**Product:** a corded robotic cleaner for commercial pools

**Who and why**
- Hotels, schools and campsites with pools up to 25 × 15 m and 4 m deep. One caretaker lowers it in, lifts it out and empties it.

**Goals**
- Scrub and vacuum the whole floor once within 3 hours.
- Climb the walls and work along the waterline.
- Sink unaided in fresh and salt pools.
- Draw at least 16 m³/h of water, hold back sand (63 µm and coarser) and carry 1.5 kg of wet debris.
- Empty the filter and clear the pump without tools.

**Limits**
- 480 mm long, 500 mm wide and 520 mm high with any handle upright, to fit pool stores.
- 13.5 kg dry, without cable.
- Lifted out full of water: 250 N at the hand, 150 N down on any bottom opening.
- Water up to 35 °C, chlorine, salt and sun. IP68.

**Must connect to**
- Our poolside supply: 27 V DC, 180 W and at most 7.5 A steady, 15 A for two seconds. Nothing above 30 V may enter the water.
- Our 30 m floating cable: 13 mm over its foam jacket, 9 mm over the sheath, two power cores and one data core.

**Volume and cost**
- 8,000 a year.
- Factory cost of at most €420, without supply and cable.

**Maker**
- A pool equipment firm with moulding, machining, sheet metal, welding, electronics assembly and a test tank. Regular suppliers cast, forge, extrude, stamp, print, sew, and make rubber, springs and circuit boards.

**Design reasoning**

**What the pool asks**

The floor sets the speed. With lanes 0.2 m apart, a 25 × 15 m floor is 75 lanes, or 1,875 m. At 15 m/min that takes about two hours and leaves one for the turns.

The depth sets the pressure. Four metres is 0.4 bar, so I size the dry parts for 0.5 bar.

The wall sets the weight. The robot must sink, yet the pump's jet must hold it on tiles, so it may weigh only a few newtons under water. At the pool's edge it comes out full of water, and the handle takes 250 N.

**Two drives, four scrubbing rollers**

The robot steers like a tank, with one drive on each side. A motor for each of the four roller halves would avoid belts, but a gearmotor weighs 1.18 kg. Two more add 2.4 kg and save an estimated 0.7 kg of tracks and pulleys. That makes 13.7 kg, past the limit, with two more shafts to seal. So one toothed track on each side turns the front and rear rollers from a single pulley.

Pulley and track wheels have 19 teeth each, so the rollers also turn at 50 rpm. On climbing rings of 98 mm that is π × 0.098 × 50 = 15.4 m/min. Brushes of 100 mm on axles 330 mm apart make the robot 430 mm long.

**One dry box in the middle**

Three separate motor cans would need three lids and three cable entries. One box across the hull needs one of each. The gearmotors lie in its ends and the pump motor stands between them, with 3 mm to spare on each side. The drive shafts leave straight towards the tracks.

An aluminium box would cool well, but salt water attacks it. I choose moulded PP with 30% glass. Eleven ribs on each long side stiffen the 4 mm wall: about 20 MPa at 0.5 bar.

This plastic holds heat in, so each motor is screwed to a brass housing that passes through the wall and carries two shaft seals. Each motor loses about 23 W. At an estimated 1.15 W/K through brass and air, the cans run 20 K above the pool, or 55 °C at worst. A thermistor stops the motors at 70 °C.

**Tracks and their loads**

Three newton metres at the pulley's pitch radius of 31.75 mm is 94 N of belt pull. The TPU track is stretched on by 2%, for about 70 N in each run. The return run then keeps 70 − 47 = 23 N at the rated torque.

The peak of 6 N m needs 189 N, more than the 140 N at which that run goes slack. Two guide wheels therefore stand so close to the pulley that the track cannot jump a tooth. This saves a tensioner.

The pulley turns in two plain bushes, 20 × 7 mm. They share 140 N, about 0.5 MPa. A loose hexagonal pin passes the torque from the motor shaft and none of the belt's pull.

Pushing the hull through water at 15 m/min takes about 5 N. Both drives could give some 120 N at the brushes, but weight and jet press the robot down with only about 10 N, so grip limits the push: the rings need a friction of about 0.5, plus what the cable's drag adds, which is to be measured. The spare torque is for friction in the tracks and for jams.

**Water path and filter**

Water enters through two slots in the bottom lid, passes the bag, flows round the motor box and leaves through the top. A flat filter across the lid would have about 0.06 m², and 16 m³/h would cross it at 70 mm/s. A bag with a pocket on each side of the motor box has 0.2 m² and brings this down to 22 mm/s. It holds about 2.5 litres above the lower edge of its hem.

The 72 mm impeller advances 40 mm a turn. At 2,800 rpm it sweeps 26 m³/h, so it may lose over a third to slip and still reach 16. I estimate 18 m³/h against 4 kPa for 0.21 N m; the motor gives 0.25 N m, less the friction of two shaft seals, not yet known.

**Hull, weight and handle**

The hull bulges above the rollers and is narrow between them, so a one-piece moulding could not release its core downwards. I split it into a shell, open at both ends, and two side panels. All three are ASA for the sun.

Closed-cell foam in the rollers, track loops and handle floats trims the weight to an estimated 3.5 N in water. The four trim blocks and four roller floats total 1.47 litres, so 100 kg/m³ more in their density adds 1.4 N. That density, 150 kg/m³, must be held.

The handle's pivots slide in slots and latch in seven notches, 13 mm apart. Set fully askew, it stands at 13°, and its floats push the robot along the waterline. A second jet would do this too, but needs another motor and seal.

**How the pieces are made**

At 8,000 a year moulding pays for nearly everything, and asks for even walls and 0.6 to 1° of draft. The cost aim settles two things. The robot is the same front and rear, so one set of tools makes all four roller halves. The motors are brushed and have no encoders; the board reads jams from their currents.

- Acetal: wheels, pulleys, latches and roller bushes, which run wet.
- TPE sleeves on sawn PVC pipe, 50 × 2.4 mm.
- Stainless 316: turned axles, drive pins and bent wire frames.
- Brass seal housings: forged, then turned.
- Bag: felt, die-cut and sewn.

Motors, seals, O-rings, plain bushes, connectors and screws are bought.

**Power and cable**

The motors draw 6.4 A from the rail at their ratings and 13 A at their limits. The cable enters one side panel through a grommet. Two ribbed clamps on the motor box take its pull before it reaches the sealed plug. Inside the box, the leads are long enough to lift the lid with the board on it.

**Assembly and service**

The motor unit is closed first. The panels are screwed to the shell, and the unit is pushed up from below into saddles and screwed from outside. With the hull on its back, the rollers drop into T-slots. Tracks, covers, handle and filter follow.

The caretaker slides two latches to drop the filter, and twists the outlet off to reach the impeller. Changing a track takes two axle screws outside and two screws inside, behind the filter.

**Check against the brief**

- Size: met. 430 mm long (limit 480); 443 mm wide, about 452 mm with the handle askew (500); 466 mm high (520).
- Mass: met, 12 kg against 13.5 kg.
- Supply: to be tested. With all three motors at their ratings the robot takes 6.4 A × 27 V = 173 W, which leaves only 7 W for the loss in 30 m of cable. The drives should seldom need their full rating. But 7 W at 6.4 A would take cores of 6 mm², too thick for a 9 mm sheath, so the board slows the drives once the rail has drawn over 6.6 A, or 178 W at the supply, for a second. A slower pump would cost flow, and the hold on walls. The rail's 27 V is under the 30 V limit, but its peak when motors reverse must be checked.
- Cable: met. The grommet fits the 13 mm jacket, clamps and seal the 9 mm sheath, and three contacts take its cores.
- Floor in 3 hours: not met, as the brushes miss the 4 mm line named below. The time is to be tested: the lanes take 125 minutes, which leaves about 45 s for each turn, if the rings grip well enough to hold 15 m/min.
- Flow of 16 m³/h: to be tested.
- Sand: to be tested. The 50 µm felt holds it, but water that leaked in past an unsealed lid would not be filtered. A moulded rubber lip round the lid, above the latch windows, closes this gap, though the lid shuts and opens more stiffly for it. Before it bends, the lip stands at least 1.6 mm past the hull's wall. The lid can shift by 0.9 mm, so 1.6 − 0.9 = 0.7 mm of bend is left. The test must also show that the lip seals over the 0.3 mm steps where the shell meets the panels.
- Debris: met for sand. 1.5 kg fits in 2.5 litres from 0.6 kg a litre up; whether wet leaves pack that tightly must be tried.
- Sinking, walls and waterline: to be tested. The robot displaces about 11.6 litres, so sea water, 2.5% denser than fresh, leaves only 0.6 N of weight and needs smaller trim blocks, not yet sized. Jet and suction press with an estimated 7 N against 3.5 N of weight, so the rings need a friction of 0.5 to hold on a wall, and about 1.2 to climb it at 15 m/min. With a bag full of sand the robot will stay on the floor. So it cleans the walls first, on an empty bag, and climbs at half speed: a quarter of the drag lowers the friction needed to (3.5 + 1.25) / 7, about 0.7.
- Lifting at 250 N: to be tested. The grip sees 19 MPa and the pivots about 7 MPa; the glued joints need a pull test.
- 150 N on the lid: to be tested. The latch noses bear at 2.6 MPa.
- IP68 at 4 m and heat at 35 °C: to be tested.
- Chlorine, salt and sun: to be tested. CW617N brass loses zinc in salt water, so the seal housings need a resistant grade such as CW602N; the acetal needs a long soak in chlorine.
- Emptying and clearing without tools: met. Two latches free the filter, and a 25° twist the outlet.
- Cost: not costed, so the €420 stays open until all parts are priced. Shared tools, brushed motors and the single box serve it.

Two weak spots remain. The track has no cords, so its tension rests on the TPU alone. Below 47 N a run, the return run slackens at the rated torque. Creep in 35 °C water must be measured before release; if it goes that far, the track needs cords and, as these hardly stretch, a tensioner. A 4 mm line between the roller halves is sucked but not brushed, and the next lane misses it too. Blades that ended with their sleeves would leave 20 mm, so the inner ones reach on over the bushes, to 2 mm from the middle, where the roller spacer's arm stands. To close the line, they need soft ends that meet in the middle and bend past this arm at every turn. The shape and hardness of these ends must be worked out before the blades' mould is cut, and a trial must show that they last and leave no unbrushed line. The model does not have them yet.

design.py (build123d, millimetres) builds the pieces and their assembly, and ends with product, the parts list, where each made piece names the folder of its shop programs. Its other words: bodies: what moves as one, the first standing still; joins: how the copies of a body hold; joints: a tree, each at 0 in the pose drawn; after: joints that move first; holds_by: the pair that keeps a setting, or hand, or load; lifted: off the floor for this move; stops: copies that meet at the end of a range; couples: gears, screws, belts and cables; rolls: how it runs on the floor; springs: their two ends; cables: drawn only; order: each copy with the way it comes from, and how far; show: about six seconds of the product at work; comes_out: pulls right out; along: threaded on before the wire is fixed; in_place: wound, tied or threaded where it sits; limbs: a latch, tab or flap that bends as part of its piece; yearly: how many are made in a year; spec: the ratings, loads, sizes and flows of such a product; turn: leaves its place by turning; drives: what moves each axis; tools: tool points with their payload. Part 1 of 3:

FILE: design.py
"""Corded, tracked commercial pool cleaner with two drives, a pump, a filter bag and a float handle.

Pieces that come as a left and a right one are drawn with X along the travel, Y up and Z outward from the robot's
middle plane. The shell, the motor unit and the filter are drawn as they stand.
"""
from math import asin, atan2, cos, degrees, hypot, pi, radians, sin, sqrt, tan

from build123d import *


CUT = Mode.SUBTRACT
WALL = 3
DRAFT = 1
FINE_DRAFT = 0.6
RIB = 1.8

# Thread-forming screws in plastic: size, pilot hole, clearance hole, boss
SMALL, SMALL_PILOT, SMALL_CLEAR, SMALL_BOSS = 2.9, 2.3, 3.2, 6.5
MEDIUM, MEDIUM_PILOT, MEDIUM_CLEAR, MEDIUM_BOSS = 3.5, 2.8, 3.9, 7.5
LARGE, LARGE_PILOT, LARGE_CLEAR, LARGE_BOSS = 4.2, 3.4, 4.6, 9.5
WASHER_T = 0.8

# Hull: the outline that the shell and both side panels share
HULL_TOP, HULL_BOTTOM = 296, 27
CROWN_R = 42
NOSE_X, NOSE_Z, NOSE_R = 106, 149, 52
SLOPE, CHIN = 30, 45
TUB_X = 100
SLOPE_REACH = NOSE_X * cos(radians(SLOPE)) + NOSE_Z * sin(radians(SLOPE)) + NOSE_R
SHELL_END = 125
SHELL_WALL_END, SHELL_WALL_MID = 2.5, 3.7
LUG_X, LUG_L, LUG_TOP, LUG_WALL = 111, 17, 82, 2.4
SHELL_SCREWS = [(s * 106.5, z) for s in (-1, 1) for z in (35, 57)]
FOOT_X, FOOT_T, FOOT_W, FOOT_FROM, FOOT_TO, FOOT_PLAY = 100.5, 2.5, 14, 44, 69.5, 0.3  # the foot of a roller's spacer

# Side panel
BEAD_H, BEAD_IN, BEAD_OUT = 4.5, 122.5, 129
PANEL_ROOT = SHELL_END + 0.1
SIDE_Y, SHOULDER_R, SHOULDER_DRAFT = 171, 29, 8
TUB_R, TUB_TOP = 4.5, 128
TOWER_ROOT, TOWER_Y, TOWER_INSET, TOWER_R, TOWER_DRAFT, TOWER_EDGE, TOWER_BLEND = SIDE_Y - 1, 192, 34, 18, 10, 7, 3
ARCH_R, ARCH_Z = 210, -35
FENDER_IN, FENDER_OUT, FENDER_TIP, FENDER_LIP = 175, 206, 94, 5.5
FENDER_ROOT_R, FENDER_RIM_R = (ARCH_R - 0.6, ARCH_R + 3.6), (ARCH_R + 0.3, ARCH_R + 2.5)
PIVOT_Z = 221
SLOT_LENGTH, SLOT_H, SLOT_BACK = 107, 16, 183
SCOOP_LENGTH, SCOOP_H, SCOOP_FROM, SCOOP_SLOPE = 124, 33, 28, 10
BUTTON_W, BUTTON_SILL, BUTTON_STEP, CHEEK_T = 29, 241, 231, 2.4
GATE_MARK_Z, GATE_MARK_D = 186, 9
GROMMET_X, GROMMET_Z, GROMMET_D = -68, 190, 35
GROMMET_HOLE = 25  # the cable's plug and gland screw pass through it
DRAINS, DRAIN_D, DRAIN_STEM, DRAIN_WEB = [(-50, 58), (50, 58)], 36, 4, 1.4

# Track cover
COVER_Y, COVER_RIM, COVER_WALL, COVER_EDGE = 211, 203, 2.7, 4
COVER_BACK = COVER_Y - COVER_WALL
PAD_H, PAD_W = 1.6, 9.5
CORNER_R, CORNER_H, CORNER_RIB_R = 63, 0.4, 57.5
ROSE_D, ROSE_T = 20, 3

# Rollers
AXLE_X, AXLE_Z, AXLE_D, AXLE_END = 165, 50, 10, 206
AXLE_THREAD, AXLE_THREAD_DEEP = 5, 14
AXLE_FLAT, AXLE_FLAT_L = 4.2, 6
BUSH_BORE = AXLE_D + 0.3
BRUSH_R, SLEEVE_R, SLEEVE_FROM, SLEEVE_TO = 50, 27.5, 9.5, 163  # the blades stand out past the rings; they bend on the floor until the rings grip too
SLEEVE_STRETCH = 0.9
FIN_ROWS, FINGER_PITCH, FINGER_W = 12, 12.5, 7
RING_R, RING_FROM, RING_W, RING_STRETCH = 49, 107, 30, 1
TUBE_D, TUBE_WALL, TUBE_FROM, TUBE_TO = 50, 2.4, 9, 174
KEY_W, KEY_L = 4, 8
DISC_R, SPACER_T = 37, 2.6
DRUM_FROM, DRUM_CREST, FLANGE_R, FLANGE_OUT = 164, 174.5, 33, 202.4
RIM_BORE_R = 24.8
SPOKE_T, SPOKE_TO = 2, 191  # the track wheel's spokes end under its flange's spigot
HUB_END, END_PLAY = 196.7, 0.45
FOAM_FROM, FOAM_TO, FOAM_BORE, FOAM_SQUEEZE = 24, 142, 14, 0.8
FOAM_DENSITY = 150  # kg/m3, of the closed-cell foam in roller floats, trim blocks and float cores; the weight under water depends on it
HOOK_R, HOOK_T, HOOK_W, HOOK_BARB = 14, 1.9, 6, 0.8

# Track drive
TRACK_FROM, TRACK_W = 177, 22
TOOTH_PITCH, WHEEL_TEETH = 10.5, 19
PITCH_R = WHEEL_TEETH * TOOTH_PITCH / 2 / pi
BELT_IN, BELT_OUT = 1.25, 2.25
TOOTH_H, TOOTH_ROOT, TOOTH_TIP = 3, 5.4, 3.4
LUG_H, LUG_W, LUG_LENGTH = 7.5, 8, 21
# The track is drawn at its free length, so far inside the guide wheels and the toothed ones. Fitted, it is 2 % longer and pulls with 70 N,
# so that its return run stays taut up to the rated 94 N at the pulley
TRACK_BITE, TRACK_SINK = 5, 0.7
DRIVE_Z = 128
GUIDE_X, GUIDE_Z, GUIDE_D, POST_D = 69, 122.5, 52, 16  # the guide wheels leave the lugs on the pulley half a tooth's height, so the track cannot jump
POST_WELL, POST_FLOOR, POST_SEAT = 11.5, 194.8, 197.3
JOURNAL_D, JOURNAL_FROM, JOURNAL_TO, JOURNAL_PLAY = 20, 168.5, 207.5, 0.2
BEARING_D, BEARING_L, BEARING_FLANGE, BEARING_FLANGE_T = 23, 7, 30, 1.5  # flanged plain bush 20 x 23 x 7
PIN_AF, HEX_PLAY, PIN_FROM, PIN_TO = 13, 0.25, 152.5, 207.6
TANG_T, TANG_END, POCKET_SIZE, POCKET_R, POCKET_END = 6, 162.5, (9, 6.2), 1.5, 163
TRIM_X, TRIM_Z, TRIM_SIZE, TRIM_FRAME = 65, 52, (124, 46, 33), 14

# Motor unit
BOX_X, BOX_Y, BOX_R, BOX_WALL, BOX_BOTTOM, BOX_TOP = 50, 140, 8, 4, 86, 220
BOX_CEILING = BOX_TOP - BOX_WALL
BOX_FLANGE, BOX_FLANGE_T, BOX_RIB_PITCH = 11, 4.4, 23
END_SCREW_Y = 146.5
END_SCREWS = [(0, -END_SCREW_Y), (0, END_SCREW_Y)]
BOX_SCREWS = [(s * (BOX_X + BOX_FLANGE / 2), 2 * BOX_RIB_PITCH * k) for s in (-1, 1) for k in range(-3, 4)] + END_SCREWS
BOX_LID_BOTTOM, BOX_LID_WALL = 76, 3.4
CORD, GROOVE_W, GROOVE_DEEP = 3, 3.9, 2.3
MOUNT_X, MOUNT_Z, MOUNT_END, SADDLE_END = 36, 160, 166.5, 161
SHAFT_D, SHAFT_FLAT = 8, 7
SEAL_D, SEAL_W, SPIGOT_H = 22, 7, 2
SEAL_DEEP = SPIGOT_H + 2 * SEAL_W + 0.2
HOUSING_D, HOUSING_T, HOUSING_L, HOUSING_MOUTH = 62, 4, 18, 10
NECK_THREAD, NECK_PITCH, NECK_RUN_OUT, NUT_AF, NUT_T = 32, 1.5, 2.5, 36, 4  # M32 x 1.5 to EN 60423
ORING_BORE, ORING_CORD, ORING_GROOVE, ORING_DEEP, SEAT_R = 36, 2, 2.7, 1.5, 22
MOTOR_PCD, MOTOR_SCREW, MOTOR_SCREW_CLEAR, MOTOR_SCREW_HEAD, PEG_D = 52, 4, 4.3, 9, 4
GEAR_SEAT, GEAR_FLANGE, GEAR_D, GEAR_L, GEAR_CAN_D, GEAR_TOTAL = 135.2, 62, 57, 36, 55, 92
GEAR_FACE, PUMP_FACE = GEAR_SEAT - HOUSING_T, BOX_CEILING - HOUSING_T
PUMP_D, PUMP_L, PUMP_CAP, PUMP_SHAFT = 68, 90, 12, 44
IMPELLER_D, IMPELLER_Z, IMPELLER_HUB, IMPELLER_H = 72, BOX_TOP + 20, 15, 19
BLADES, BLADE_SWEEP, BLADE_LEAD, BLADE_T = 3, 100, 40, 2.4  # at 2800 rpm: 18 m3/h against 4 kPa, for 0.21 N m
SHROUD_BORE, SHROUD_FROM, SHROUD_TO, LEG_FOOT, LEG_TOP, LEG_D = 75, BOX_TOP + 16, BOX_TOP + 50, BOX_TOP + 11, BOX_TOP + 44, 12
LEG_SEAT = LEG_FOOT + 2.6
LEGS = [(a * 32.5, b * 32.5) for a in (-1, 1) for b in (-1, 1)]
SOCKET_Y, SOCKET_D, SOCKET_BORE, SOCKET_TOP, PLUG_TOP = 92, 30, 18, BOX_TOP + 33, BOX_TOP + 12
GLAND_D, GLAND_PITCH, GLAND_THREAD, GLAND_NOSE, GLAND_AF = 20, 1.5, 10.5, BOX_TOP + 19, 21
INSERT_D, INSERT_L = 24, 13
CONTACTS, CONTACT_D = [(-3.5, 1.5), (3.5, 1.5), (0, -4.8)], 2.4  # minus, plus and data
CLAMPS, CLAMP_Z = [(-12, -84), (12, -84)], BOX_TOP + 12
CLAMP_SPAN, CLAMP_W, CLAMP_T, CLAMP_BITE, CLAMP_RIBS = 24, 13, 3.5, 1, (-2.7, 2.7)
CORE_D, CABLE_D = 9, 13
SACHET_Y, SACHET_SIZE = 70, (30, 52, 20.6)
BOARD_Y, BOARD_Z, BOARD_SIZE, BOARD_T = -83, 87, (80, 84), 1.6
BOARD_HOLES = [(a * 35, b * 37) for a in (-1, 1) for b in (-1, 1)]
HEADERS = {"J2": (32, 4), "J3": (32, 22), "J4": (-32, -1)}
HEADER_H, HEADER_PITCH, HEADER_HOLE = 16, 3.96, 1.7
SUPPLY_AT, SUPPLY_H, SUPPLY_PITCH, SUPPLY_HOLE, SUPPLY_PEGS = (-29, 24), 21, 5.7, 1.8, [(-8.02, -3.175), (8.02, -3.175)]  # Molex Mega-Fit, 2 x 2
GUARD_Z, GUARD_T, GUARD_TOP, GUARD_X, GUARD_Y = 68, 2.2, 88, BOX_X + 14, BOX_Y + 14
GUARD_SCREWS = [(a * 24, b * 105) for a in (-1, 1) for b in (-1, 1)]

# Outlet
OUTLET_D, OUTLET_RIM, OUTLET_BORE, OUTLET_HOLE, OUTLET_FROM = 101, 4, 80, 87, SHROUD_TO - 4
VANES, VANE_H, VANE_HUB = 12, 12, 12
FINGER_RING_R, FINGER_RING_TOP = 30, 292  # a sunk ring keeps fingers from the impeller
BAYONET_R, BAYONET_W, BAYONET_TOP, BAYONET_T, BAYONET_TWIST, BAYONET_NOTCH = 47, 16, 292.5, 3, 25, (104, 134)
TONGUE_W, TONGUE_FROM, TONGUE_SLOT, NUB_D, NUB_PROUD = 9, 273, 1.5, 4, 0.6
NUB_R = (OUTLET_HOLE - NUB_D) / 2 + NUB_PROUD

# Bottom lid and bag
LID_Z, LID_X, LID_Y = HULL_BOTTOM - WALL, 99, 168.5
LIP_X, LIP_Y, LIP_R, LIP_TOP = 95.2, 167.2, 7, 56
HEM_Z, HEM_T, HEM_H = 46.5, 4, 6
# The lid's seal is drawn bent in, just clear of the hull: half its width in the middle, at the shell's ends and at its own. As moulded, its edge stands 2 mm further out
LID_SEAL_X, LID_SEAL_Y, LID_SEAL_FROM, LID_SEAL_TO = (95.75, 96.85, 96.4), 167.9, 42, 46.2
LID_PAD_X, LID_PAD_Y = 70, 167.7
INLETS, INLET_W, INLET_L, INLET_TOP = [(-52, -48), (52, 48)], 20, 110, 38
FLAP_T, FLAP_BACK, FLAP_FRONT, FLAP_SCREW_X, FLAP_SCREWS = 1.5, 25, 14, -19, (-45, 0, 45)
FLAP_HOLE, FLAP_SEAT = 5, INLET_TOP + 0.8 * FLAP_T
WELL_W, WELL_FROM, WELL_TOP = 22, 106, 43
CATCH_FROM, CATCH_TO, CATCH_NOSE, CATCH_TRAVEL, CATCH_SCREWS = 112, 166, 171, 5, (119, 154)
NOSE_W, NOSE_FROM, WINDOW_FROM, WINDOW_TO = 12, 32, 31.5, 39.5
CATCH_SPRING_Y = 127
WIRE_D, FRAME_X, FRAME_Y, FRAME_FOOT, FRAME_TOP, FRAME_R = 3, 80, 140, 39.5, 170, 12
HEEL_R, EYE_R, EYE_Y, EYE_TAIL = 5, 3.5, 122, 6
CLOTH, CLOTH_BEND, VALLEY_Z, VALLEY_X, BELLY_Z = 0.5, 5, 64, GUARD_X + 3.5, 115
CLIP_L, CLIP_H = 52, 13

# Springs of the buttons and of the lid's latches
SPRING_D, SPRING_WIRE, SPRING_COILS, SPRING_FITTED, SPRING_FREE = 8, 0.7, 6, 20, 25

# Handle, drawn about its pivots' axis
NOTCH_PITCH, NOTCH_W, LOCK_PIN_D, LOCK_TRAVEL = 13, 8.8, 7.6, 7
LOCK_Y, LOCK_T, LOCK_FOOT, LOCK_PLAY = 171, 3, 191, 0.2
WING_X, WING_TOP = 20, 255
BUTTON_R, BUTTON_RIDGES = 11, 7
POCKET, POCKET_FLOOR, POCKET_WALL = [(40, 171), (40, 181), (62, 206), (62, 236), (71.3, 241.4), (63, 257), (52, 263.2)], 160.5, 2
LOCK_BOSSES, LOCK_SPRING_Z, LOCK_SPRING_Y = [(-26, 200), (26, 200)], 183, 179
HANDLE_X = NOTCH_PITCH
ARM_FACE, ARM_WALL, ARM_BOSS_R, ARM_BOSS_END = 221, 2.6, 13, 196
ARM_NECK_Y, ARM_NECK_W = 185, 47
ARM_DEPTHS = [(14, 15), (96, 13.5), (179, 29)]
ARM_EYES = [(8, 128), (7, 88)]
COMB_X, COMB_H = (4.5, 9, 13.5, 18), 2.6
FLOAT_Z, FLOAT_L, FLOAT_H, FLOAT_WALL = 212, 97, 60, 2.2
COLLAR_FROM, COLLAR_CREST, COLLAR_TO, COLLAR_H, FLOAT_END = 192, 193.5, 203, 3.1, 201
CAP_FROM, CAP_TO, CAP_LAP = 52, 103, 10
CAP_DRAIN, CAP_DRAIN_D, CAP_MARK_D, LOBE_R = 61, 2.5, 14, 8
FOAM_WIDEST, FOAM_DRAFT = 198, 1.7
GRIP_D, GRIP_WALL, GRIP_R, GRIP_Z = 30, 2.4, 4, 225.8
NECK_D, NECK_AF, NECK_BACK, NECK_END, EAR_H, EAR_W = 17.4, 15.4, 180.2, 195.8, 2.6, 7
STUB_D, STUB_NOSE_D, STUB_END, PILOT_END = 12, 7, 217.2, 194


def lean(height, angle=DRAFT):
    """How far a drafted wall runs in over a height."""
    return height * tan(radians(angle))


def level(z):
    return Plane.XY.offset(z)


def polar(centre, radius, angle):
    return (centre[0] + radius * cos(radians(angle)), centre[1] + radius * sin(radians(angle)))


def post(places, d, z0, z1, draft=FINE_DRAFT, mode=Mode.ADD):
    """Round bosses, pins or holes, d across at z0 and narrowing toward z1."""
    tip = d / 2 - lean(abs(z1 - z0), draft)
    low, high = (d / 2, tip) if z1 > z0 else (tip, d / 2)
    with Locations(*[(x, y, (z0 + z1) / 2) for x, y in places]):
        Cone(low, high, abs(z1 - z0), mode=mode) if draft else Cylinder(d / 2, abs(z1 - z0), mode=mode)


def hole(places, d, z0, z1):
    post(places, d, z0, z1, 0, CUT)


def cored(places, d, mouth, end):
    """Moulded holes with draft, d across half way down."""
    post(places, d + lean(abs(end - mouth), FINE_DRAFT), mouth, end, FINE_DRAFT, CUT)


def rib(places, width, length, z0, z1, draft=FINE_DRAFT, mode=Mode.ADD):
    """Ribs, pads or windows, width by length at z0 and narrowing toward z1."""
    less = 2 * lean(abs(z1 - z0), draft)
    for x, y in places:
        with BuildSketch(Plane((x, y, z0))) as root:
            Rectangle(width, length)
        with BuildSketch(Plane((x, y, z1))) as tip:
            Rectangle(width - less, length - less)
        loft([root.sketch, tip.sketch], ruled=True, mode=mode)


def skin(outline, *rows, mode=Mode.ADD):
    """A drafted body through rows of (z, how far the outline has grown there)."""
    return loft([level(z) * outline(grow) for z, grow in rows], ruled=True, mode=mode)


def turned(*points, mode=Mode.ADD):
    """A body of revolution about Z through points (radius, z)."""
    with BuildSketch(Plane.XZ) as section:
        with BuildLine():
            Polyline(*points, close=True)
        make_face()
    return revolve(section.sketch, Axis.Z, mode=mode)


def rounded(x, y, radius):
    """The outline of a rectangle of half sizes x and y with round corners."""
    def outline(grow):
        with BuildSketch() as sketch:
            RectangleRounded(2 * (x + grow), 2 * (y + grow), radius + grow)
        return sketch.sketch
    return outline


def mirrored(half):
    """The outline through points on the right and their mirror images."""
    def outline(grow):
        with BuildSketch() as sketch:
            Polygon(*half, *[(-x, y) for x, y in half[::-1]], align=None)
            offset(amount=grow, kind=Kind.INTERSECTION)
        return sketch.sketch
    return outline


def stadium(length, height, y):
    def outline(grow):
        with BuildSketch() as sketch:
            with Locations((0, y)):
                SlotOverall(length + 2 * grow, height + 2 * grow)
        return sketch.sketch
    return outline


# ---------------------------------------------------------------- hull

def hull(grow, bottom=HULL_BOTTOM, foot_r=0):
    """The hull's outline: flat top, slopes, round noses and chins, then the tub's walls or a rounded foot."""
    crown_z = HULL_TOP - CROWN_R
    crown = ((SLOPE_REACH - CROWN_R - crown_z * sin(radians(SLOPE))) / cos(radians(SLOPE)), crown_z)
    nose = (NOSE_X, NOSE_Z)
    chin = polar(nose, NOSE_R + grow, -CHIN)
    with BuildSketch() as sketch:
        with BuildLine():
            Line((-crown[0], HULL_TOP + grow), (crown[0], HULL_TOP + grow))
            for s in (1, -1):
                def arc(centre, radius, *angles):
                    return [(s * x, y) for x, y in (polar(centre, radius + grow, a) for a in angles)]
                top, side = arc(crown, CROWN_R, 90, 60, SLOPE), arc(nose, NOSE_R, SLOPE, 0, -CHIN)
                ThreePointArc(*top)
                Line(top[-1], side[0])
                ThreePointArc(*side)
                if foot_r:
                    foot_z = bottom + foot_r
                    foot = (NOSE_X - NOSE_Z + foot_z + (NOSE_R - foot_r) * sqrt(2), foot_z)
                    heel = arc(foot, foot_r, -CHIN, -70, -90)
                    Line(side[-1], heel[0])
                    ThreePointArc(*heel)
                    end = heel[-1]
                else:
                    wall = TUB_X + grow
                    knee = chin[1] - (chin[0] - wall) * tan(radians(CHIN))
                    end = (s * (wall - lean(knee - bottom, FINE_DRAFT)), bottom)
                    Polyline(side[-1], (s * wall, knee), end)
            Line(end, (-end[0], end[1]))
        make_face()
    return sketch.sketch


def shell_room():
    """The inside of the shell: two cores that meet in the middle."""
    with BuildPart() as room:
        loft([Plane.XZ.offset(y) * hull(-wall, HULL_BOTTOM - 1) for y, wall in
              ((-SHELL_END, SHELL_WALL_END), (0, SHELL_WALL_MID), (SHELL_END, SHELL_WALL_END))], ruled=True)
    return room.part


def lug_pockets():
    """The pockets round the screw bosses in the lugs at the shell's near end."""
    with BuildPart() as pockets:
        with BuildSketch(Plane.XZ.offset(SHELL_END)):
            outer, low, knee = LUG_X - LUG_WALL, HULL_BOTTOM + LUG_WALL, LUG_TOP - LUG_X + TUB_X - 2
            Polygon((TUB_X + 0.2, low), (outer, low), (outer, knee + outer - TUB_X), (TUB_X + 0.2, knee), align=None)
            mirror(about=Plane.YZ)
            with Locations(*SHELL_SCREWS):
                Circle(MEDIUM_BOSS / 2, mode=CUT)
        extrude(amount=LUG_WALL - LUG_L, taper=FINE_DRAFT)
    with BuildPart() as pilots:
        post(SHELL_SCREWS, MEDIUM_PILOT + 0.15, SHELL_END, SHELL_END - LUG_L + LUG_WALL)
    return [pockets.part, Rot(90, 0, 0) * pilots.part]


def make_shell():
    with BuildPart() as rails:  # a T-slot on each side of the tub takes the foot of a roller's spacer
        mouth, lip = FOOT_FROM - 2, FOOT_X + FOOT_T + FOOT_PLAY
        rib([(0, 0)], 2 * (lip + 3), FOOT_W + 6, LUG_TOP, mouth)
        rib([(0, 0)], 2 * (lip + 0.3), FOOT_W + 4 * FOOT_PLAY, mouth, LUG_TOP, FINE_DRAFT, CUT)
        rib([(0, 0)], 4 * TUB_X, SPACER_T + 4 * FOOT_PLAY, mouth, LUG_TOP, FINE_DRAFT, CUT)
    with BuildPart() as shell:
        extrude(Plane.XZ * hull(0), amount=SHELL_END, both=True)
        add(rails.part)
        for end in (-1, 1):  # screw lugs behind the brushes
            for z, grow in ((HULL_BOTTOM, 0), (LUG_TOP, lean(LUG_TOP - HULL_BOTTOM, FINE_DRAFT))):
                with BuildSketch(level(z)):
                    with Locations((0, end * (SHELL_END - (LUG_L + grow) / 2))):
                        Rectangle(2 * (LUG_X + grow), LUG_L + grow)
            loft(ruled=True)
        add(shell_room(), mode=CUT)
        with PolarLocations(0, 2):
            add(lug_pockets(), mode=CUT)
        post([(0, 0)], OUTLET_HOLE, HULL_TOP + 1, HULL_TOP - 10, FINE_DRAFT, CUT)
        with BuildSketch(level(HULL_TOP + 1)):  # two notches for the outlet's bayonet
            with BuildLine():
                for turn in (0, 180):
                    rim = [polar((0, 0), BAYONET_R + 0.6, turn + a) for a in (BAYONET_NOTCH[0], sum(BAYONET_NOTCH) / 2, BAYONET_NOTCH[1])]
                    ThreePointArc(*rim)
                    Polyline(rim[-1], polar((0, 0), OUTLET_BORE / 2, turn + BAYONET_NOTCH[1]), polar((0, 0), OUTLET_BORE / 2, turn + 180 + BAYONET_NOTCH[0]), (-rim[0][0], -rim[0][1]))
            make_face()
        extrude(amount=-10, mode=CUT)
        seats = [polar((0, 0), NUB_R, turn + twist) for turn in (0, 180) for twist in (0, BAYONET_TWIST)]  # the outlet's nubs rest in them, shut and open
        post(seats, NUB_D + 0.5, HULL_TOP + 1, HULL_TOP - 10, FINE_DRAFT, CUT)
    return shell.part


def tower(grow):
    """The outline of the side panel's raised middle, which carries the handle."""
    top, reach = HULL_TOP - TOWER_INSET + grow, SLOPE_REACH - TOWER_INSET + grow
    with BuildSketch() as sketch:
        half = [((reach - z * sin(radians(SLOPE))) / cos(radians(SLOPE)), z) for z in (FENDER_TIP, top)]
        Polygon(*half, *[(-x, z) for x, z in half[::-1]], align=None)
        fillet(sketch.vertices().group_by(Axis.Y)[-1], TOWER_R + grow)
    return sketch.sketch


def scoops(grow):
    """The two ramps at the slot's ends, which give the handle's bosses room when it stands askew."""
    with BuildPart() as ramps:
        skin(stadium(SCOOP_LENGTH, SCOOP_H, PIVOT_Z), (TOWER_Y - 12, grow - 1.5), (TOWER_Y + 2, grow + 0.25))
        with BuildSketch(Plane.XZ):
            face, far = TOWER_Y - grow, SCOOP_LENGTH
            drop = lean(far - SCOOP_FROM, SCOOP_SLOPE)
            rise = SCOOP_FROM * tan(radians(SCOOP_SLOPE))
            Polygon((-far, face - drop), (far, face - drop), (0, face + rise), align=None)
        extrude(amount=-HULL_TOP, mode=CUT)
    return ramps.part


def panel_body(grow):
    """Shoulder and tub of a side panel: the outside at 0, the room inside at -WALL."""
    root, face = BEAD_OUT - (8 if grow else 2), SIDE_Y + grow
    with BuildPart() as shoulder:
        skin(lambda g: hull(g, 55, 40), (root, grow + lean(BEAD_OUT - root, SHOULDER_DRAFT)), (face, grow - lean(face - BEAD_OUT, SHOULDER_DRAFT)))
        fillet(shoulder.edges().group_by(Axis.Z)[-1], SHOULDER_R + grow)
    with BuildPart() as tub:
        with BuildSketch(Plane.XZ):
            wide, narrow = TUB_X + grow, TUB_X + grow - lean(face - root, FINE_DRAFT)
            Polygon((-wide, root), (wide, root), (narrow, face), (-narrow, face), align=None)
        extrude(amount=-TUB_TOP)
        fillet(tub.edges().filter_by(Axis.Y).group_by(Axis.Z)[-1], TUB_R + grow)
        add(shoulder.part)
    return tub.part


pocket_outline = mirrored(POCKET)


def panel_room():
    """The inside of a side panel, as its core forms it."""
    with BuildPart() as ribs:  # they and the lock cover shut slot and button off from the pump's suction
        skin(pocket_outline, (TOWER_Y - 2, 0.95), (SIDE_Y - WALL, 0.72))
        skin(pocket_outline, (TOWER_Y - 2, -0.95), (SIDE_Y - WALL, -0.72), mode=CUT)
    with BuildPart() as loft_room:
        skin(tower, (BEAD_IN - 2, -WALL + 0.6), (TOWER_ROOT, -WALL), (TOWER_Y - WALL, -WALL - lean(TOWER_Y - WALL - TOWER_ROOT, TOWER_DRAFT)))
        fillet(loft_room.edges().group_by(Axis.Z)[-1], TOWER_EDGE - WALL)
        post([(0, ARCH_Z)], 2 * (ARCH_R + WALL), TOWER_Y, BEAD_IN - 3, FINE_DRAFT, CUT)
        add(scoops(WALL), mode=CUT)
        add(ribs.part, mode=CUT)
    with BuildPart() as room:
        add(panel_body(-WALL))
        add(loft_room.part)
    return room.part


def ledge_limit():
    with BuildPart() as limit:
        skin(lambda g: hull(g, HULL_BOTTOM - 9), (BEAD_IN, BEAD_H + 0.1), (FENDER_IN + 1, BEAD_H + 0.8))
    return limit.part


def arch(side, grow=0):
    """The drum that forms the fender's inner (0) or outer (1) face."""
    with BuildPart() as drum:
        turned((0, BEAD_OUT - 2.5), (FENDER_ROOT_R[side] + grow, BEAD_OUT - 2.5), (FENDER_RIM_R[side] + grow, FENDER_OUT), (0, FENDER_OUT))
    return Pos(0, ARCH_Z) * drum.part


def bottom_edge():
    """What is taken off under a side panel, so that its bottom edge has draft toward the core."""
    with BuildPart() as wedge:
        with BuildSketch(Plane.YZ):
            Polygon((-HULL_BOTTOM, BEAD_IN - 2), (HULL_BOTTOM + lean(SIDE_Y - BEAD_IN + 2, FINE_DRAFT), BEAD_IN - 2), (HULL_BOTTOM, SIDE_Y), (-HULL_BOTTOM, SIDE_Y), align=None)
        extrude(amount=2 * ARCH_R, both=True)
    return wedge.part


MOUNTS = [(-MOUNT_X, MOUNT_Z), (MOUNT_X, MOUNT_Z)]


def saddle():
    """A half ring with flared legs, open downward, for one boss of the motor unit."""
    r = LARGE_BOSS / 2 - 0.15
    with BuildPart() as ring:
        with BuildSketch(level(SIDE_Y - WALL + 0.5)):
            with BuildLine():
                ThreePointArc((r, 0), (0, r), (-r, 0))
                ThreePointArc((r + RIB, 0), (0, r + RIB), (-r - RIB, 0))
                for s in (-1, 1):
                    Polyline((s * r, 0), (s * (r + 2.5), -7), (s * (r + 2.5 + RIB), -7), (s * (r + RIB), 0))
            make_face()
        extrude(amount=SIDE_Y - WALL + 0.5 - SADDLE_END, dir=(0, 0, -1), taper=FINE_DRAFT)
    return ring.part


def bearing_seat(mouth, end):
    """The press seat of a pulley's bush, with a lead-in."""
    hole([(0, DRIVE_Z)], BEARING_D - 0.05, mouth, end)
    post([(0, DRIVE_Z)], BEARING_D + 0.8, mouth, mouth + (1 if end > mouth else -1), 30, CUT)


def make_side_panel():
    slot = stadium(SLOT_LENGTH, SLOT_H, PIVOT_Z)
    guides = [(-GUIDE_X, GUIDE_Z), (GUIDE_X, GUIDE_Z)]
    inside, tower_inside = SIDE_Y - WALL, TOWER_Y - WALL
    with BuildPart() as bead:
        extrude(level(BEAD_IN) * hull(BEAD_H, HULL_BOTTOM - 9), amount=BEAD_OUT - BEAD_IN)
        fillet(bead.edges().filter_by(Plane.XY), 2)
        extrude(level(BEAD_IN) * hull(0.25, HULL_BOTTOM - 10), amount=PANEL_ROOT - BEAD_IN, mode=CUT)  # lap over the shell
        rib([(0, 0)], 4 * TUB_X, 2 * LUG_TOP, BEAD_IN - 1, PANEL_ROOT, 0, CUT)
    with BuildPart() as keep:  # over the track the arch is a fender; inboard it ends at the bead, as a ledge
        add(ledge_limit())
        rib([(0, FENDER_TIP + HULL_TOP / 2)], 2 * ARCH_R, HULL_TOP, FENDER_IN, FENDER_OUT + 1, DRAFT)
    with BuildPart() as lip:  # a low step across each tip of the fender
        add(arch(1, 0.5))
        rib([(0, FENDER_TIP)], 2 * ARCH_R, 2 * FENDER_LIP, FENDER_IN, FENDER_OUT + 1, DRAFT, Mode.INTERSECT)
    with BuildPart() as raised:  # the tower, blended into the arch
        skin(tower, (TOWER_ROOT, 0), (TOWER_Y, -lean(TOWER_Y - TOWER_ROOT, TOWER_DRAFT)))
        fillet(raised.edges().group_by(Axis.Z)[-1], TOWER_EDGE)
        add(arch(1))
        fillet([edge for edge in raised.edges(Select.NEW) if edge.center().Z > TOWER_ROOT + 1], TOWER_BLEND)
        extrude(raised.faces().filter_by(Plane.XY).filter_by_position(Axis.Z, TOWER_ROOT - 1, TOWER_ROOT + 1), amount=TOWER_ROOT - BEAD_OUT)
        add(lip.part)
        add(arch(0), mode=CUT)
        add(keep.part, mode=Mode.INTERSECT)
    with BuildPart() as panel:
        add(panel_body(0))
        add(bead.part)
        add(raised.part)
        rib([(0, LUG_TOP / 2)], 2 * LUG_X, LUG_TOP, PANEL_ROOT, BEAD_OUT, 0)  # ears for the shell's screws, which are driven from outside
        add(panel_room(), mode=CUT)
        hole(SHELL_SCREWS, MEDIUM_CLEAR, PANEL_ROOT - 1, BEAD_OUT + 1)
        add(bottom_edge(), mode=CUT)

        # Slot for the handle's pivot, with a collar behind it and a ramp at each end
        skin(slot, (tower_inside + 1, 2.6), (SLOT_BACK, 2.4))
        rib([(0, (BUTTON_STEP + BUTTON_SILL) / 2)], BUTTON_W + 6, BUTTON_SILL - BUTTON_STEP + 2, tower_inside + 1, tower_inside - 2, DRAFT)
        add(scoops(0), mode=CUT)
        skin(slot, (SLOT_BACK - 1, 0), (TOWER_Y + 1, 0.2), mode=CUT)
        # Window for the button, between two cheeks that guide it, and the step under it
        sill, head = BUTTON_SILL, HULL_TOP - TOWER_INSET + 0.5
        with BuildPart(mode=Mode.PRIVATE) as cheeks:
            rib([(0, sill - CHEEK_T + 15)], BUTTON_W + 1 + 2 * CHEEK_T, 30, TOWER_Y, LOCK_Y + LOCK_T / 2 + LOCK_PLAY)
        add(cheeks.part & raised.part)
        rib([(0, (sill + head) / 2 + 0.1)], BUTTON_W + 1.4, head - sill + 0.6, TOWER_Y + 1, inside - 2, FINE_DRAFT, CUT)
        with BuildSketch(Plane.YZ):
            with BuildLine():
                Polyline((sill - 3, TOWER_Y - 2), (BUTTON_STEP, TOWER_Y - 2), (BUTTON_STEP, TOWER_Y + 1), (sill + 1, TOWER_Y + 1), (sill + 1, TOWER_Y - 4.4), (sill - 0.5, TOWER_Y - 4.4))
                RadiusArc((sill - 0.5, TOWER_Y - 4.4), (sill - 3, TOWER_Y - 2), -3)
            make_face()
        extrude(amount=BUTTON_W / 2 + 0.4, both=True, mode=CUT)
        with BuildSketch(level(TOWER_Y)):  # the ring that the gate's insert leaves
            with Locations((0, GATE_MARK_Z)):
                Circle(GATE_MARK_D / 2)
                Circle(GATE_MARK_D / 2 - 1, mode=CUT)
        extrude(amount=-0.4, mode=CUT)

        # Guides of the lock plate and the pocket of its spring
        post(LOCK_BOSSES, MEDIUM_BOSS, tower_inside + 1, LOCK_Y - LOCK_T / 2 - LOCK_PLAY)
        rib(LOCK_BOSSES, 15, RIB, tower_inside + 1, LOCK_Y + LOCK_T / 2 + LOCK_PLAY)
        cored(LOCK_BOSSES, MEDIUM_PILOT, LOCK_Y - 3, tower_inside - 0.5)
        mouth = LOCK_Y + LOCK_T / 2 + 0.4
        rib([(0, LOCK_SPRING_Z - 1.05)], SPRING_D + 5, 2.3, tower_inside + 1, mouth)
        rib([(s * (SPRING_D / 2 + 1.4), LOCK_SPRING_Z + 5) for s in (-1, 1)], RIB, 12, tower_inside + 1, mouth + 0.3)
        rib([(0, LOCK_SPRING_Z + 5)], RIB, 12, tower_inside + 1, LOCK_SPRING_Y + SPRING_D / 2 + 0.4)

        # Track bay: the seat of the pulley's bush, drains, and hollow posts that carry the guide wheels and take the cover's screws
        seat = TRACK_FROM - 1.3 - BEARING_FLANGE_T
        post([(0, DRIVE_Z)], BEARING_D + 6, SIDE_Y - 0.5, seat)
        bearing_seat(seat, inside - 1)
        post(guides, POST_D, SIDE_Y - 1, COVER_BACK - 1.5)
        post(guides, POST_D - 0.8, COVER_BACK - 1.5, COVER_BACK - 0.3, 30)
        post(guides, POST_D + 3, SIDE_Y - 1, TRACK_FROM - 1.3)
        post(guides, POST_WELL, inside - 1, POST_FLOOR, FINE_DRAFT, CUT)
        post(guides, MEDIUM_BOSS + 2, COVER_BACK, POST_SEAT, FINE_DRAFT, CUT)
        hole(guides, MEDIUM_CLEAR, POST_FLOOR - 1, POST_SEAT + 1)
        hole(DRAINS, DRAIN_STEM, inside - 1, SIDE_Y + 1)
        post(DRAINS, DRAIN_STEM + 3, inside - 1, SIDE_Y - DRAIN_WEB, DRAFT, CUT)  # the valves' barbs lie sunk, clear of the bag
        hole([polar(at, 10.5, 60 * k) for at in DRAINS for k in range(6)], 8, inside - 1, SIDE_Y + 1)

        # The motor unit's bosses run up ramps into two saddles, which stop and centre them
        post(MOUNTS, LARGE_BOSS + 2, inside + 0.5, MOUNT_END, 0)
        with BuildSketch(*[Plane.YZ.offset(x) for x, _ in MOUNTS]):
            Polygon((MOUNT_Z - 24, inside + 0.2), (MOUNT_Z - 8, MOUNT_END), (MOUNT_Z, MOUNT_END), (MOUNT_Z, inside + 0.2), align=None)
        extrude(amount=RIB / 2, both=True)
        with Locations(*MOUNTS):
            add(saddle())
        hole(MOUNTS, LARGE_CLEAR, MOUNT_END - 1, SIDE_Y + 1)

        # Window for the lid's latch; its sill and the edge under it are chamfered
        with BuildSketch(Plane.YZ):
            Polygon((WINDOW_FROM - 1.6, inside - 1), (WINDOW_FROM, inside + 0.6), (WINDOW_FROM, SIDE_Y + 1), (WINDOW_TO, SIDE_Y + 1), (WINDOW_TO, inside - 1), align=None)
            Polygon((HULL_BOTTOM - 1, inside + 1.1), (HULL_BOTTOM - 1, inside - 0.5), (HULL_BOTTOM + 2.2, inside - 0.5), align=None)
        extrude(amount=NOSE_W / 2 + 1, both=True, mode=CUT)
    return panel.part


def make_cable_side_panel():
    with BuildPart() as panel:
        add(make_side_panel())
        hole([(GROMMET_X, GROMMET_Z)], GROMMET_HOLE, TOWER_Y - WALL - 0.5, TOWER_Y + 1)
    return panel.part


COVER_END_R = ARCH_R - hypot(AXLE_X, AXLE_Z - ARCH_Z)
COVER_TURN = degrees(atan2(AXLE_Z - ARCH_Z, AXLE_X))


def cover_outline(grow):
    """One wide arch that runs into a round corner at each axle."""
    def ends(s):
        return [(s * x, y) for x, y in (polar((AXLE_X, AXLE_Z), COVER_END_R + grow, a) for a in (COVER_TURN, -30, -90))]
    with BuildSketch() as sketch:
        with BuildLine():
            ThreePointArc(ends(1)[0], (0, ARCH_Z + ARCH_R + grow), ends(-1)[0])
            ThreePointArc(*ends(1))
            ThreePointArc(*ends(-1))
            Line(ends(1)[-1], ends(-1)[-1])
        make_face()
    return sketch.sketch


def make_track_cover():
    axles = [(-AXLE_X, AXLE_Z), (AXLE_X, AXLE_Z)]
    guides = [(-GUIDE_X, GUIDE_Z), (GUIDE_X, GUIDE_Z)]
    inset = PAD_W / 2 + 0.7

    def pad_outlines(width):
        """Rubbing pads along the rim, and a curved rib beside each axle."""
        with BuildSketch() as sketch:
            with BuildLine(mode=Mode.PRIVATE) as corner:
                bend = CenterArc((AXLE_X, AXLE_Z), COVER_END_R - inset, -90, 90 + COVER_TURN)
                CenterArc((0, ARCH_Z), ARCH_R - inset, COVER_TURN, 14)
                Line(bend @ 0, (118, (bend @ 0).Y))
            SlotArc(corner.wire(), width)
            SlotArc(Edge.make_three_point_arc(*[polar((AXLE_X, AXLE_Z), CORNER_RIB_R, a) for a in (125, 150, 177)]), width - 1)
            mirror(about=Plane.YZ)
            SlotArc(Edge.make_three_point_arc(*[polar((0, ARCH_Z), ARCH_R - inset, a) for a in (76.5, 90, 103.5)]), width)
        return sketch.sketch
    with BuildPart() as pads:
        extrude(level(COVER_Y - 4.5) * pad_outlines(PAD_W), amount=4.5 + PAD_H, dir=(0, 0, 1))
        fillet(pads.edges().group_by(Axis.Z)[-1], 2.6)
    with BuildPart() as corners:
        extrude(level(COVER_Y - 1) * cover_outline(-inset), amount=1 + CORNER_H)
        post(axles, 2 * CORNER_R, COVER_Y - 2, COVER_Y + 2, 0, Mode.INTERSECT)
    with BuildPart() as socket:  # a funnel finds the axle, and a flat keeps it from turning with its screws
        post([(0, 0)], AXLE_D + 0.35, HUB_END, AXLE_END)
        post([(0, 0)], AXLE_D + 3.6, HUB_END, HUB_END + 3, 32)
        rib([(0, AXLE_FLAT + 2.1)], AXLE_D, 4, AXLE_END, AXLE_END - AXLE_FLAT_L + 1, FINE_DRAFT, CUT)
    with BuildPart() as cover:
        skin(cover_outline, (COVER_RIM, 0), (COVER_Y, -lean(COVER_Y - COVER_RIM)))
        fillet(cover.edges().group_by(Axis.Z)[-1], COVER_EDGE)
        add(pads.part)
        add(corners.part)
        skin(cover_outline, (COVER_RIM - 1, -2.4), (COVER_BACK, -2.7), mode=CUT)
        extrude(level(COVER_BACK) * pad_outlines(PAD_W - 4.8), amount=1, dir=(0, 0, 1), mode=CUT)  # the pads are cored from behind
        # Axle sockets, and the seats of the dark washers
        post(axles, ROSE_D + 5, COVER_BACK + 1, AXLE_END, DRAFT)
        post(axles, AXLE_D + 6.5, AXLE_END + 1, HUB_END + END_PLAY)
        with Locations(*axles):
            add(socket.part, mode=CUT)
        hole(axles, ROSE_D + 0.3, COVER_Y + CORNER_H - ROSE_T, COVER_Y + 2)
        hole(axles, AXLE_THREAD + 0.5, AXLE_END - 1, COVER_Y)
        # Rings and screw bosses for the guide posts, the seat of the pulley's bush, and frames for the trim blocks
        mouth = TRACK_FROM + TRACK_W + 1.3
        post(guides, POST_D + 4.6, COVER_BACK + 1, mouth)
        post(guides, POST_D - 0.2, mouth - 1, COVER_BACK, FINE_DRAFT, CUT)
        post(guides, POST_D + 1.6, mouth, mouth + 2, 30, CUT)
        post(guides, MEDIUM_BOSS, COVER_BACK + 1, POST_SEAT)
        cored(guides, MEDIUM_PILOT, POST_SEAT - 1, COVER_BACK + 0.3)
        post([(0, DRIVE_Z)], BEARING_D + 4.6, COVER_BACK + 1, mouth + BEARING_FLANGE_T)
        bearing_seat(mouth + BEARING_FLANGE_T, COVER_BACK)
        trims = [(-TRIM_X, TRIM_Z), (TRIM_X, TRIM_Z)]
        length, height = (size - FOAM_SQUEEZE for size in TRIM_SIZE[:2])
        rib(trims, length + 2 * RIB - 0.2, height + 2 * RIB - 0.2, COVER_BACK + 1, COVER_BACK - TRIM_FRAME)
        rib(trims, length + 0.2, height + 0.2, COVER_BACK - TRIM_FRAME - 1, COVER_BACK, FINE_DRAFT, CUT)
    return cover.part


def make_cover_washer():
    with BuildPart() as washer:
        turned((2.75, 0), (ROSE_D / 2, 0), (ROSE_D / 2, ROSE_T - 0.4), (ROSE_D / 2 - 0.4, ROSE_T), (5, ROSE_T), (2.75, ROSE_T - 2.25))
    return washer.part


def outlet_bore():
    """The outlet's passage, which is narrowest half way down the vanes."""
    r, top = OUTLET_BORE / 2, HULL_TOP + OUTLET_RIM
    mouth = r + lean(top - OUTLET_FROM, FINE_DRAFT)
    with BuildPart() as bore:
        turned((0, OUTLET_FROM), (mouth + 0.7, OUTLET_FROM), (mouth, OUTLET_FROM + 1.5), (r, FINGER_RING_TOP), (r + 0.1, top - 2), (r + 2, top), (0, top))
    return bore.part


def make_outlet():  # it twists off, so that the impeller can be cleaned or unscrewed; the water's swirl drives it against its stops
    top, foot = HULL_TOP + OUTLET_RIM, BAYONET_TOP - BAYONET_T
    bore, neck = OUTLET_BORE / 2, OUTLET_HOLE / 2 - 0.25
    vane_foot = top - 2 - VANE_H
    stop, nubs = polar((0, 0), BAYONET_R, BAYONET_NOTCH[0] + 0.4)[0], [(-NUB_R, 0), (NUB_R, 0)]
    with BuildPart() as bayonet:  # a lug under the shell, and a stop in the shell's notch
        rib([(0, neck + 2)], BAYONET_W, 7, foot, BAYONET_TOP, 0)
        rib([(stop - 1.1, neck + 1)], 2.2, 7, BAYONET_TOP, HULL_TOP + 1, 0)
        turned((bore + 1.5, foot), (BAYONET_R, foot), (BAYONET_R, top), (bore + 1.5, top), mode=Mode.INTERSECT)
    with BuildPart() as vane:
        for end in (top - 2, vane_foot):
            rib([(0, 0)], OUTLET_BORE + 2, 2, FINGER_RING_TOP, end, DRAFT)
    with BuildPart() as outlet:
        turned((0, OUTLET_FROM), (neck - lean(HULL_TOP - OUTLET_FROM, FINE_DRAFT), OUTLET_FROM), (neck, HULL_TOP), (OUTLET_D / 2, HULL_TOP),
               (OUTLET_D / 2 - 0.02, top - 2.3), (OUTLET_D / 2 - 0.8, top - 0.9), (OUTLET_D / 2 - 2.5, top), (0, top))
        add(outlet_bore(), mode=CUT)
        with PolarLocations(0, 2):
            add(bayonet.part)
        # Two tongues carry the nubs and spring in with 6 N each. Whenever the pump pauses, the hull's air leaves through their slots at 2 l/s
        with BuildSketch(Plane.YZ):
            with Locations((0, TONGUE_FROM)):
                Rectangle(TONGUE_W + 2 * TONGUE_SLOT, HULL_TOP - TONGUE_FROM, align=(Align.CENTER, Align.MIN))
                Rectangle(TONGUE_W, HULL_TOP - TONGUE_FROM - TONGUE_SLOT, align=(Align.CENTER, Align.MIN), mode=CUT)
        extrude(amount=OUTLET_HOLE / 2, both=True, mode=CUT)
        post(nubs, NUB_D, foot + 1, HULL_TOP - TONGUE_SLOT, 0)
        add([vane.part.rotate(Axis.Z, 360 * (k + 0.5) / VANES) for k in range(VANES // 2)])
        turned((FINGER_RING_R - 0.75, vane_foot), (FINGER_RING_R + 0.75, vane_foot), (FINGER_RING_R + 0.85, FINGER_RING_TOP), (FINGER_RING_R - 0.85, FINGER_RING_TOP))
        for end in (top - 2, vane_foot - 1):
            post([(0, 0)], VANE_HUB, FINGER_RING_TOP, end, DRAFT)
        post([(0, 0)], VANE_HUB - 4.5, vane_foot - 2, top - 4.5, DRAFT, CUT)
    return outlet.part


def make_grommet():
    inside, bore = TOWER_Y - WALL, CABLE_D / 2 + 0.1
    with BuildPart() as grommet:
        with BuildSketch(Plane.XZ):
            with BuildLine():
                Polyline((GROMMET_D / 2, TOWER_Y + 1.5), (GROMMET_D / 2, TOWER_Y), (GROMMET_HOLE / 2, TOWER_Y), (GROMMET_HOLE / 2, inside), (GROMMET_HOLE / 2 + 1, inside),
                         (GROMMET_HOLE / 2 + 1, inside - 0.8), (GROMMET_HOLE / 2 - 1, inside - 3.5), (bore, inside - 3.5), (bore, TOWER_Y + 9), (8.5, TOWER_Y + 9), (9.2, TOWER_Y + 8.2), (9.5, TOWER_Y + 6),
                         (11, TOWER_Y + 5.8), (11.8, TOWER_Y + 5), (12, TOWER_Y + 4))
                RadiusArc((12, TOWER_Y + 4), (GROMMET_D / 2, TOWER_Y + 1.5), 10)
            make_face()
        revolve(axis=Axis.Z)
    return grommet.part

def make_drain_flap():  # an umbrella valve: the pump sucks it shut, and it lets the water out when the robot is lifted
    stem = DRAIN_STEM / 2
    with BuildPart() as flap:
        turned((0, 2.4), (4, 2.4), (DRAIN_D / 2, 1.2), (DRAIN_D / 2, 0), (stem, 0), (stem, -DRAIN_WEB), (stem + 0.6, -DRAIN_WEB), (stem + 0.6, -DRAIN_WEB - 0.6), (1.4, -WALL), (0, -WALL))
    return flap.part


# ---------------------------------------------------------------- tracks and rollers

def track_runs(bite, sink):
    """The track's pitch line, wheel by wheel: centre, radius (negative round a guide wheel), heading in, turn, straight run after."""
    wheel_r, guide_r = PITCH_R - sink, -(GUIDE_D / 2 + LUG_H + BELT_OUT - bite)
    wheels = [((AXLE_X, AXLE_Z), wheel_r), ((GUIDE_X, GUIDE_Z), guide_r), ((0, DRIVE_Z), wheel_r), ((-GUIDE_X, GUIDE_Z), guide_r), ((-AXLE_X, AXLE_Z), wheel_r)]
    runs, heading = [], 0
    for (a, ra), (b, rb) in zip(wheels, wheels[1:] + wheels[:1]):
        apart = hypot(b[0] - a[0], b[1] - a[1])
        out = degrees(atan2(b[1] - a[1], b[0] - a[0]) - asin((rb - ra) / apart))
        turn = (out - heading) % 360 if ra > 0 else -((heading - out) % 360)
        runs.append((a, ra, heading, turn, sqrt(apart ** 2 - (rb - ra) ** 2)))
        heading += turn
    return runs


def loop_length(runs):
    return sum(r * radians(turn) + run for _, r, _, turn, run in runs)


TRACK_RUNS = track_runs(TRACK_BITE, TRACK_SINK)
TRACK_LENGTH = loop_length(TRACK_RUNS)
TRACK_TEETH = 2 * round(loop_length(track_runs(0, 0)) / TOOTH_PITCH / 2)  # stretched on, it has the wheels' pitch


def on_track(tooth):
    """Place and heading of a tooth, counted from the middle of the bottom run."""
    way = (tooth * TRACK_LENGTH / TRACK_TEETH - AXLE_X) % TRACK_LENGTH
    for centre, r, heading, turn, run in TRACK_RUNS:
        bend = r * radians(turn)
        if way <= bend + run:
            heading += turn * min(way / bend, 1)
            return polar(polar(centre, r, heading - 90), max(way - bend, 0), heading), heading
        way -= bend + run


def wheel_phase(x, z):
    """The angle at which a groove of the wheel at x, z takes a tooth of the track."""
    aim = (x + PITCH_R * (x > 0) - PITCH_R * (x < 0), z + PITCH_R * (x == 0))
    at = min((on_track(k)[0] for k in range(TRACK_TEETH)), key=lambda p: hypot(p[0] - aim[0], p[1] - aim[1]))
    return degrees(atan2(at[1] - z, at[0] - x))


def belt_outline(out):
    """The track's loop, so far outside its pitch line."""
    with BuildSketch() as sketch:
        with BuildLine():
            for centre, r, heading, turn, run in TRACK_RUNS:
                arc = [polar(centre, r + out, heading - 90 + turn * f) for f in (0, 0.5, 1)]
                ThreePointArc(*arc)
                Line(arc[-1], polar(arc[-1], run, heading + turn))
        make_face()
    return sketch.sketch


def make_track():
    teeth = [Location((*at, 0), heading) for at, heading in map(on_track, range(TRACK_TEETH))]
    with BuildPart() as lug:
        with BuildSketch(Plane.XZ.offset(BELT_OUT - 1)):
            RectangleRounded(LUG_W + 0.5, LUG_LENGTH + 0.5, 1.5)
        with BuildSketch(Plane.XZ.offset(BELT_OUT + LUG_H)):
            RectangleRounded(LUG_W - 2, LUG_LENGTH - 2, 1.5)
        loft(ruled=True)
        fillet(lug.edges().group_by(Axis.Y)[0], 1)
    with BuildPart() as track:
        with BuildSketch():
            add(belt_outline(BELT_OUT))
            add(belt_outline(-BELT_IN), mode=CUT)
            with Locations(*teeth):
                Polygon((-TOOTH_ROOT / 2 - 0.3, BELT_IN - 0.9), (TOOTH_ROOT / 2 + 0.3, BELT_IN - 0.9), (TOOTH_TIP / 2, BELT_IN + TOOTH_H), (-TOOTH_TIP / 2, BELT_IN + TOOTH_H), align=None)
        extrude(amount=TRACK_W / 2, both=True)
        with Locations(*teeth[::2]):
            add(lug.part)
    return track.part


def toothed(grow):
    """The outline that the track's teeth run in."""
    tip, root = PITCH_R - BELT_IN + grow, PITCH_R - BELT_IN - TOOTH_H - 0.3 + grow
    mouth, floor = degrees(asin((TOOTH_ROOT / 2 + 0.5 - grow) / tip)), degrees(asin((TOOTH_TIP / 2 + 0.4 - grow) / root))
    step = 360 / WHEEL_TEETH
    with BuildSketch() as sketch:
        with BuildLine():
            for k in range(WHEEL_TEETH):
                Polyline(*[polar((0, 0), r, k * step + a) for r, a in ((tip, -mouth), (root, -floor), (root, floor), (tip, mouth))])
                ThreePointArc(*[polar((0, 0), tip, k * step + a) for a in (mouth, step / 2, step - mouth)])
        make_face()
    return sketch.sketch


TRACK_TO = TRACK_FROM + TRACK_W
TUBE_BORE_R = TUBE_D / 2 - TUBE_WALL
SPIGOT_R = TUBE_BORE_R - 0.2
KEYS = [(s * (TUBE_D / 2 - 2.6), 0) for s in (-1, 1)]


def quarters(width, z0, z1):
    """A drafted cross of two bars, which parts a ring into four."""
    with BuildPart() as cross:
        for size in ((width, TUBE_D), (TUBE_D, width)):
            rib([(0, 0)], *size, z0, z1)
    return cross.part


def make_track_wheel():
    with BuildPart() as windows:  # they take the flange's hooks, and flood and drain the roller
        turned((HOOK_R - 0.15, TUBE_TO - 1), (HOOK_R + 4.4, TUBE_TO - 1), (HOOK_R + 4.4, TRACK_FROM), (HOOK_R - 0.15, TRACK_FROM))
        add(quarters(HOOK_W + 4, TUBE_TO - 2, TRACK_FROM + 1), mode=Mode.INTERSECT)
    web, rim_end = TRACK_FROM - 0.5, TRACK_TO + 0.5
    with BuildPart() as wheel:
        post([(0, 0)], 2 * DISC_R, DRUM_CREST, DRUM_FROM, 2)  # the inner flange
        fillet(wheel.edges().group_by(Axis.Z)[0], 2)
        post([(0, 0)], 2 * DISC_R, DRUM_CREST, web, 25)
        post([(0, 0)], 2 * DISC_R - 6, DRUM_FROM - 1, TUBE_TO, DRAFT, CUT)
        skin(toothed, (web - 0.5, 0), (rim_end, -lean(rim_end - web, FINE_DRAFT)))
        post([(0, 0)], 2 * RIM_BORE_R, rim_end, web, FINE_DRAFT, CUT)
        # Spigot and keys in the roller tube, and the hub that runs on the axle
        post([(0, 0)], 2 * SPIGOT_R, TUBE_TO + 1, TUBE_TO - 16)
        rib(KEYS, 4.4, KEY_W - 0.2, TUBE_TO + 1, TUBE_TO - KEY_L + 0.5)
        post([(0, 0)], 2 * SPIGOT_R - 5, TUBE_TO - 17, TUBE_TO, FINE_DRAFT, CUT)
        post([(0, 0)], AXLE_D + 6, web - 1, HUB_END)
        # Four spokes between the windows carry the track's pull from the rim to the hub
        with BuildSketch(level(web - 1)):
            Rectangle(2 * RIM_BORE_R + 1, SPOKE_T)
        spoke = extrude(amount=SPOKE_TO - web + 1, taper=FINE_DRAFT, mode=Mode.PRIVATE)
        add([spoke.rotate(Axis.Z, a) for a in (45, 135)])
        post([(0, 0)], BUSH_BORE + 0.5, TUBE_TO - 1, HUB_END + 0.1, FINE_DRAFT, CUT)
        add(windows.part, mode=CUT)
    return wheel.part


def make_wheel_flange():
    seat, under, catch = TRACK_TO + 0.5, FLANGE_OUT - 2.5, TUBE_TO - 0.25
    eye = HOOK_R + lean(under - catch, FINE_DRAFT)
    with BuildPart() as hooks:  # they snap in behind the wheel's web
        turned((eye, under), (eye + 0.5, under + 1), (eye + HOOK_T + 0.3, under + 1), (HOOK_R + HOOK_T - 0.1, catch - 2.5), (HOOK_R + 0.5, catch - 2.5),
               (HOOK_R - HOOK_BARB, catch - 0.5), (HOOK_R - HOOK_BARB, catch), (HOOK_R, catch))
        add(quarters(HOOK_W + 0.6, FLANGE_OUT, catch - 3), mode=Mode.INTERSECT)
    with BuildPart() as flange:
        turned((RIM_BORE_R - 0.15, seat), (FLANGE_R, seat), (FLANGE_R, seat + 1.2), (FLANGE_R - 1, seat + 2.2), (FLANGE_R - 8, FLANGE_OUT), (eye + 0.03, FLANGE_OUT), (eye, under),
               (RIM_BORE_R - 2.2, under), (RIM_BORE_R - 2, seat - 8), (RIM_BORE_R - 0.8, seat - 8), (RIM_BORE_R - 0.23, seat - 7))
        add(hooks.part)
    return flange.part


def make_roller_bush():
    face, bore = SPACER_T / 2 + END_PLAY, BUSH_BORE / 2
    with BuildPart() as bush:
        turned((bore, face), (DISC_R - 1, face), (DISC_R, face + 1), (DISC_R - 0.2, TUBE_FROM), (DISC_R - 2.4, TUBE_FROM), (DISC_R - 2.6, face + 2.5),
               (TUBE_BORE_R + 1.5, face + 2.5), (TUBE_BORE_R + 1.4, TUBE_FROM), (SPIGOT_R, TUBE_FROM), (SPIGOT_R - 0.13, TUBE_FROM + 13), (SPIGOT_R - 0.8, TUBE_FROM + 14),
               (SPIGOT_R - 1.9, TUBE_FROM + 14), (SPIGOT_R - 2.2, face + 2.5), (bore + 2.9, face + 2.5), (bore + 2.6, face + 16), (bore + 0.17, face + 16))
        rib(KEYS, 4.4, KEY_W - 0.1, face + 2, TUBE_FROM + KEY_L - 0.5)
    return bush.part


def make_roller_spacer():  # its arm holds the middle of the axle to the shell, also while a cover is off
    back, low, high = AXLE_X - FOOT_X, FOOT_FROM - AXLE_Z, FOOT_TO - AXLE_Z
    with BuildPart() as spacer:
        with BuildSketch():
            Circle(DISC_R - 1)
            Polygon((0, -high), (back, low), (back, high), (0, high), align=None)
            Circle(BUSH_BORE / 2, mode=CUT)
        extrude(amount=SPACER_T / 2, both=True)
        for s in (-1, 1):
            rib([(back - FOOT_T / 2, (low + high) / 2)], FOOT_T, high - low, s * SPACER_T / 2, s * FOOT_W / 2)
    return spacer.part


def make_roller_tube():
    with BuildPart() as tube:
        post([(0, 0)], TUBE_D, TUBE_FROM, TUBE_TO, 0)
        hole([(0, 0)], 2 * TUBE_BORE_R, TUBE_FROM, TUBE_TO)
        for start in (TUBE_FROM, TUBE_TO - KEY_L):  # notches for the keys of the bush and the wheel
            rib([(0, 0)], TUBE_D + 2, KEY_W, start, start + KEY_L, 0, CUT)
    return tube.part


def make_roller_float():  # closed-cell foam; with the trim blocks it brings the robot's weight under water down to about 3.5 N
    with BuildPart() as core:
        post([(0, 0)], 2 * TUBE_BORE_R + FOAM_SQUEEZE, FOAM_FROM, FOAM_TO, 0)
        hole([(0, 0)], FOAM_BORE, FOAM_FROM, FOAM_TO)
    return core.part
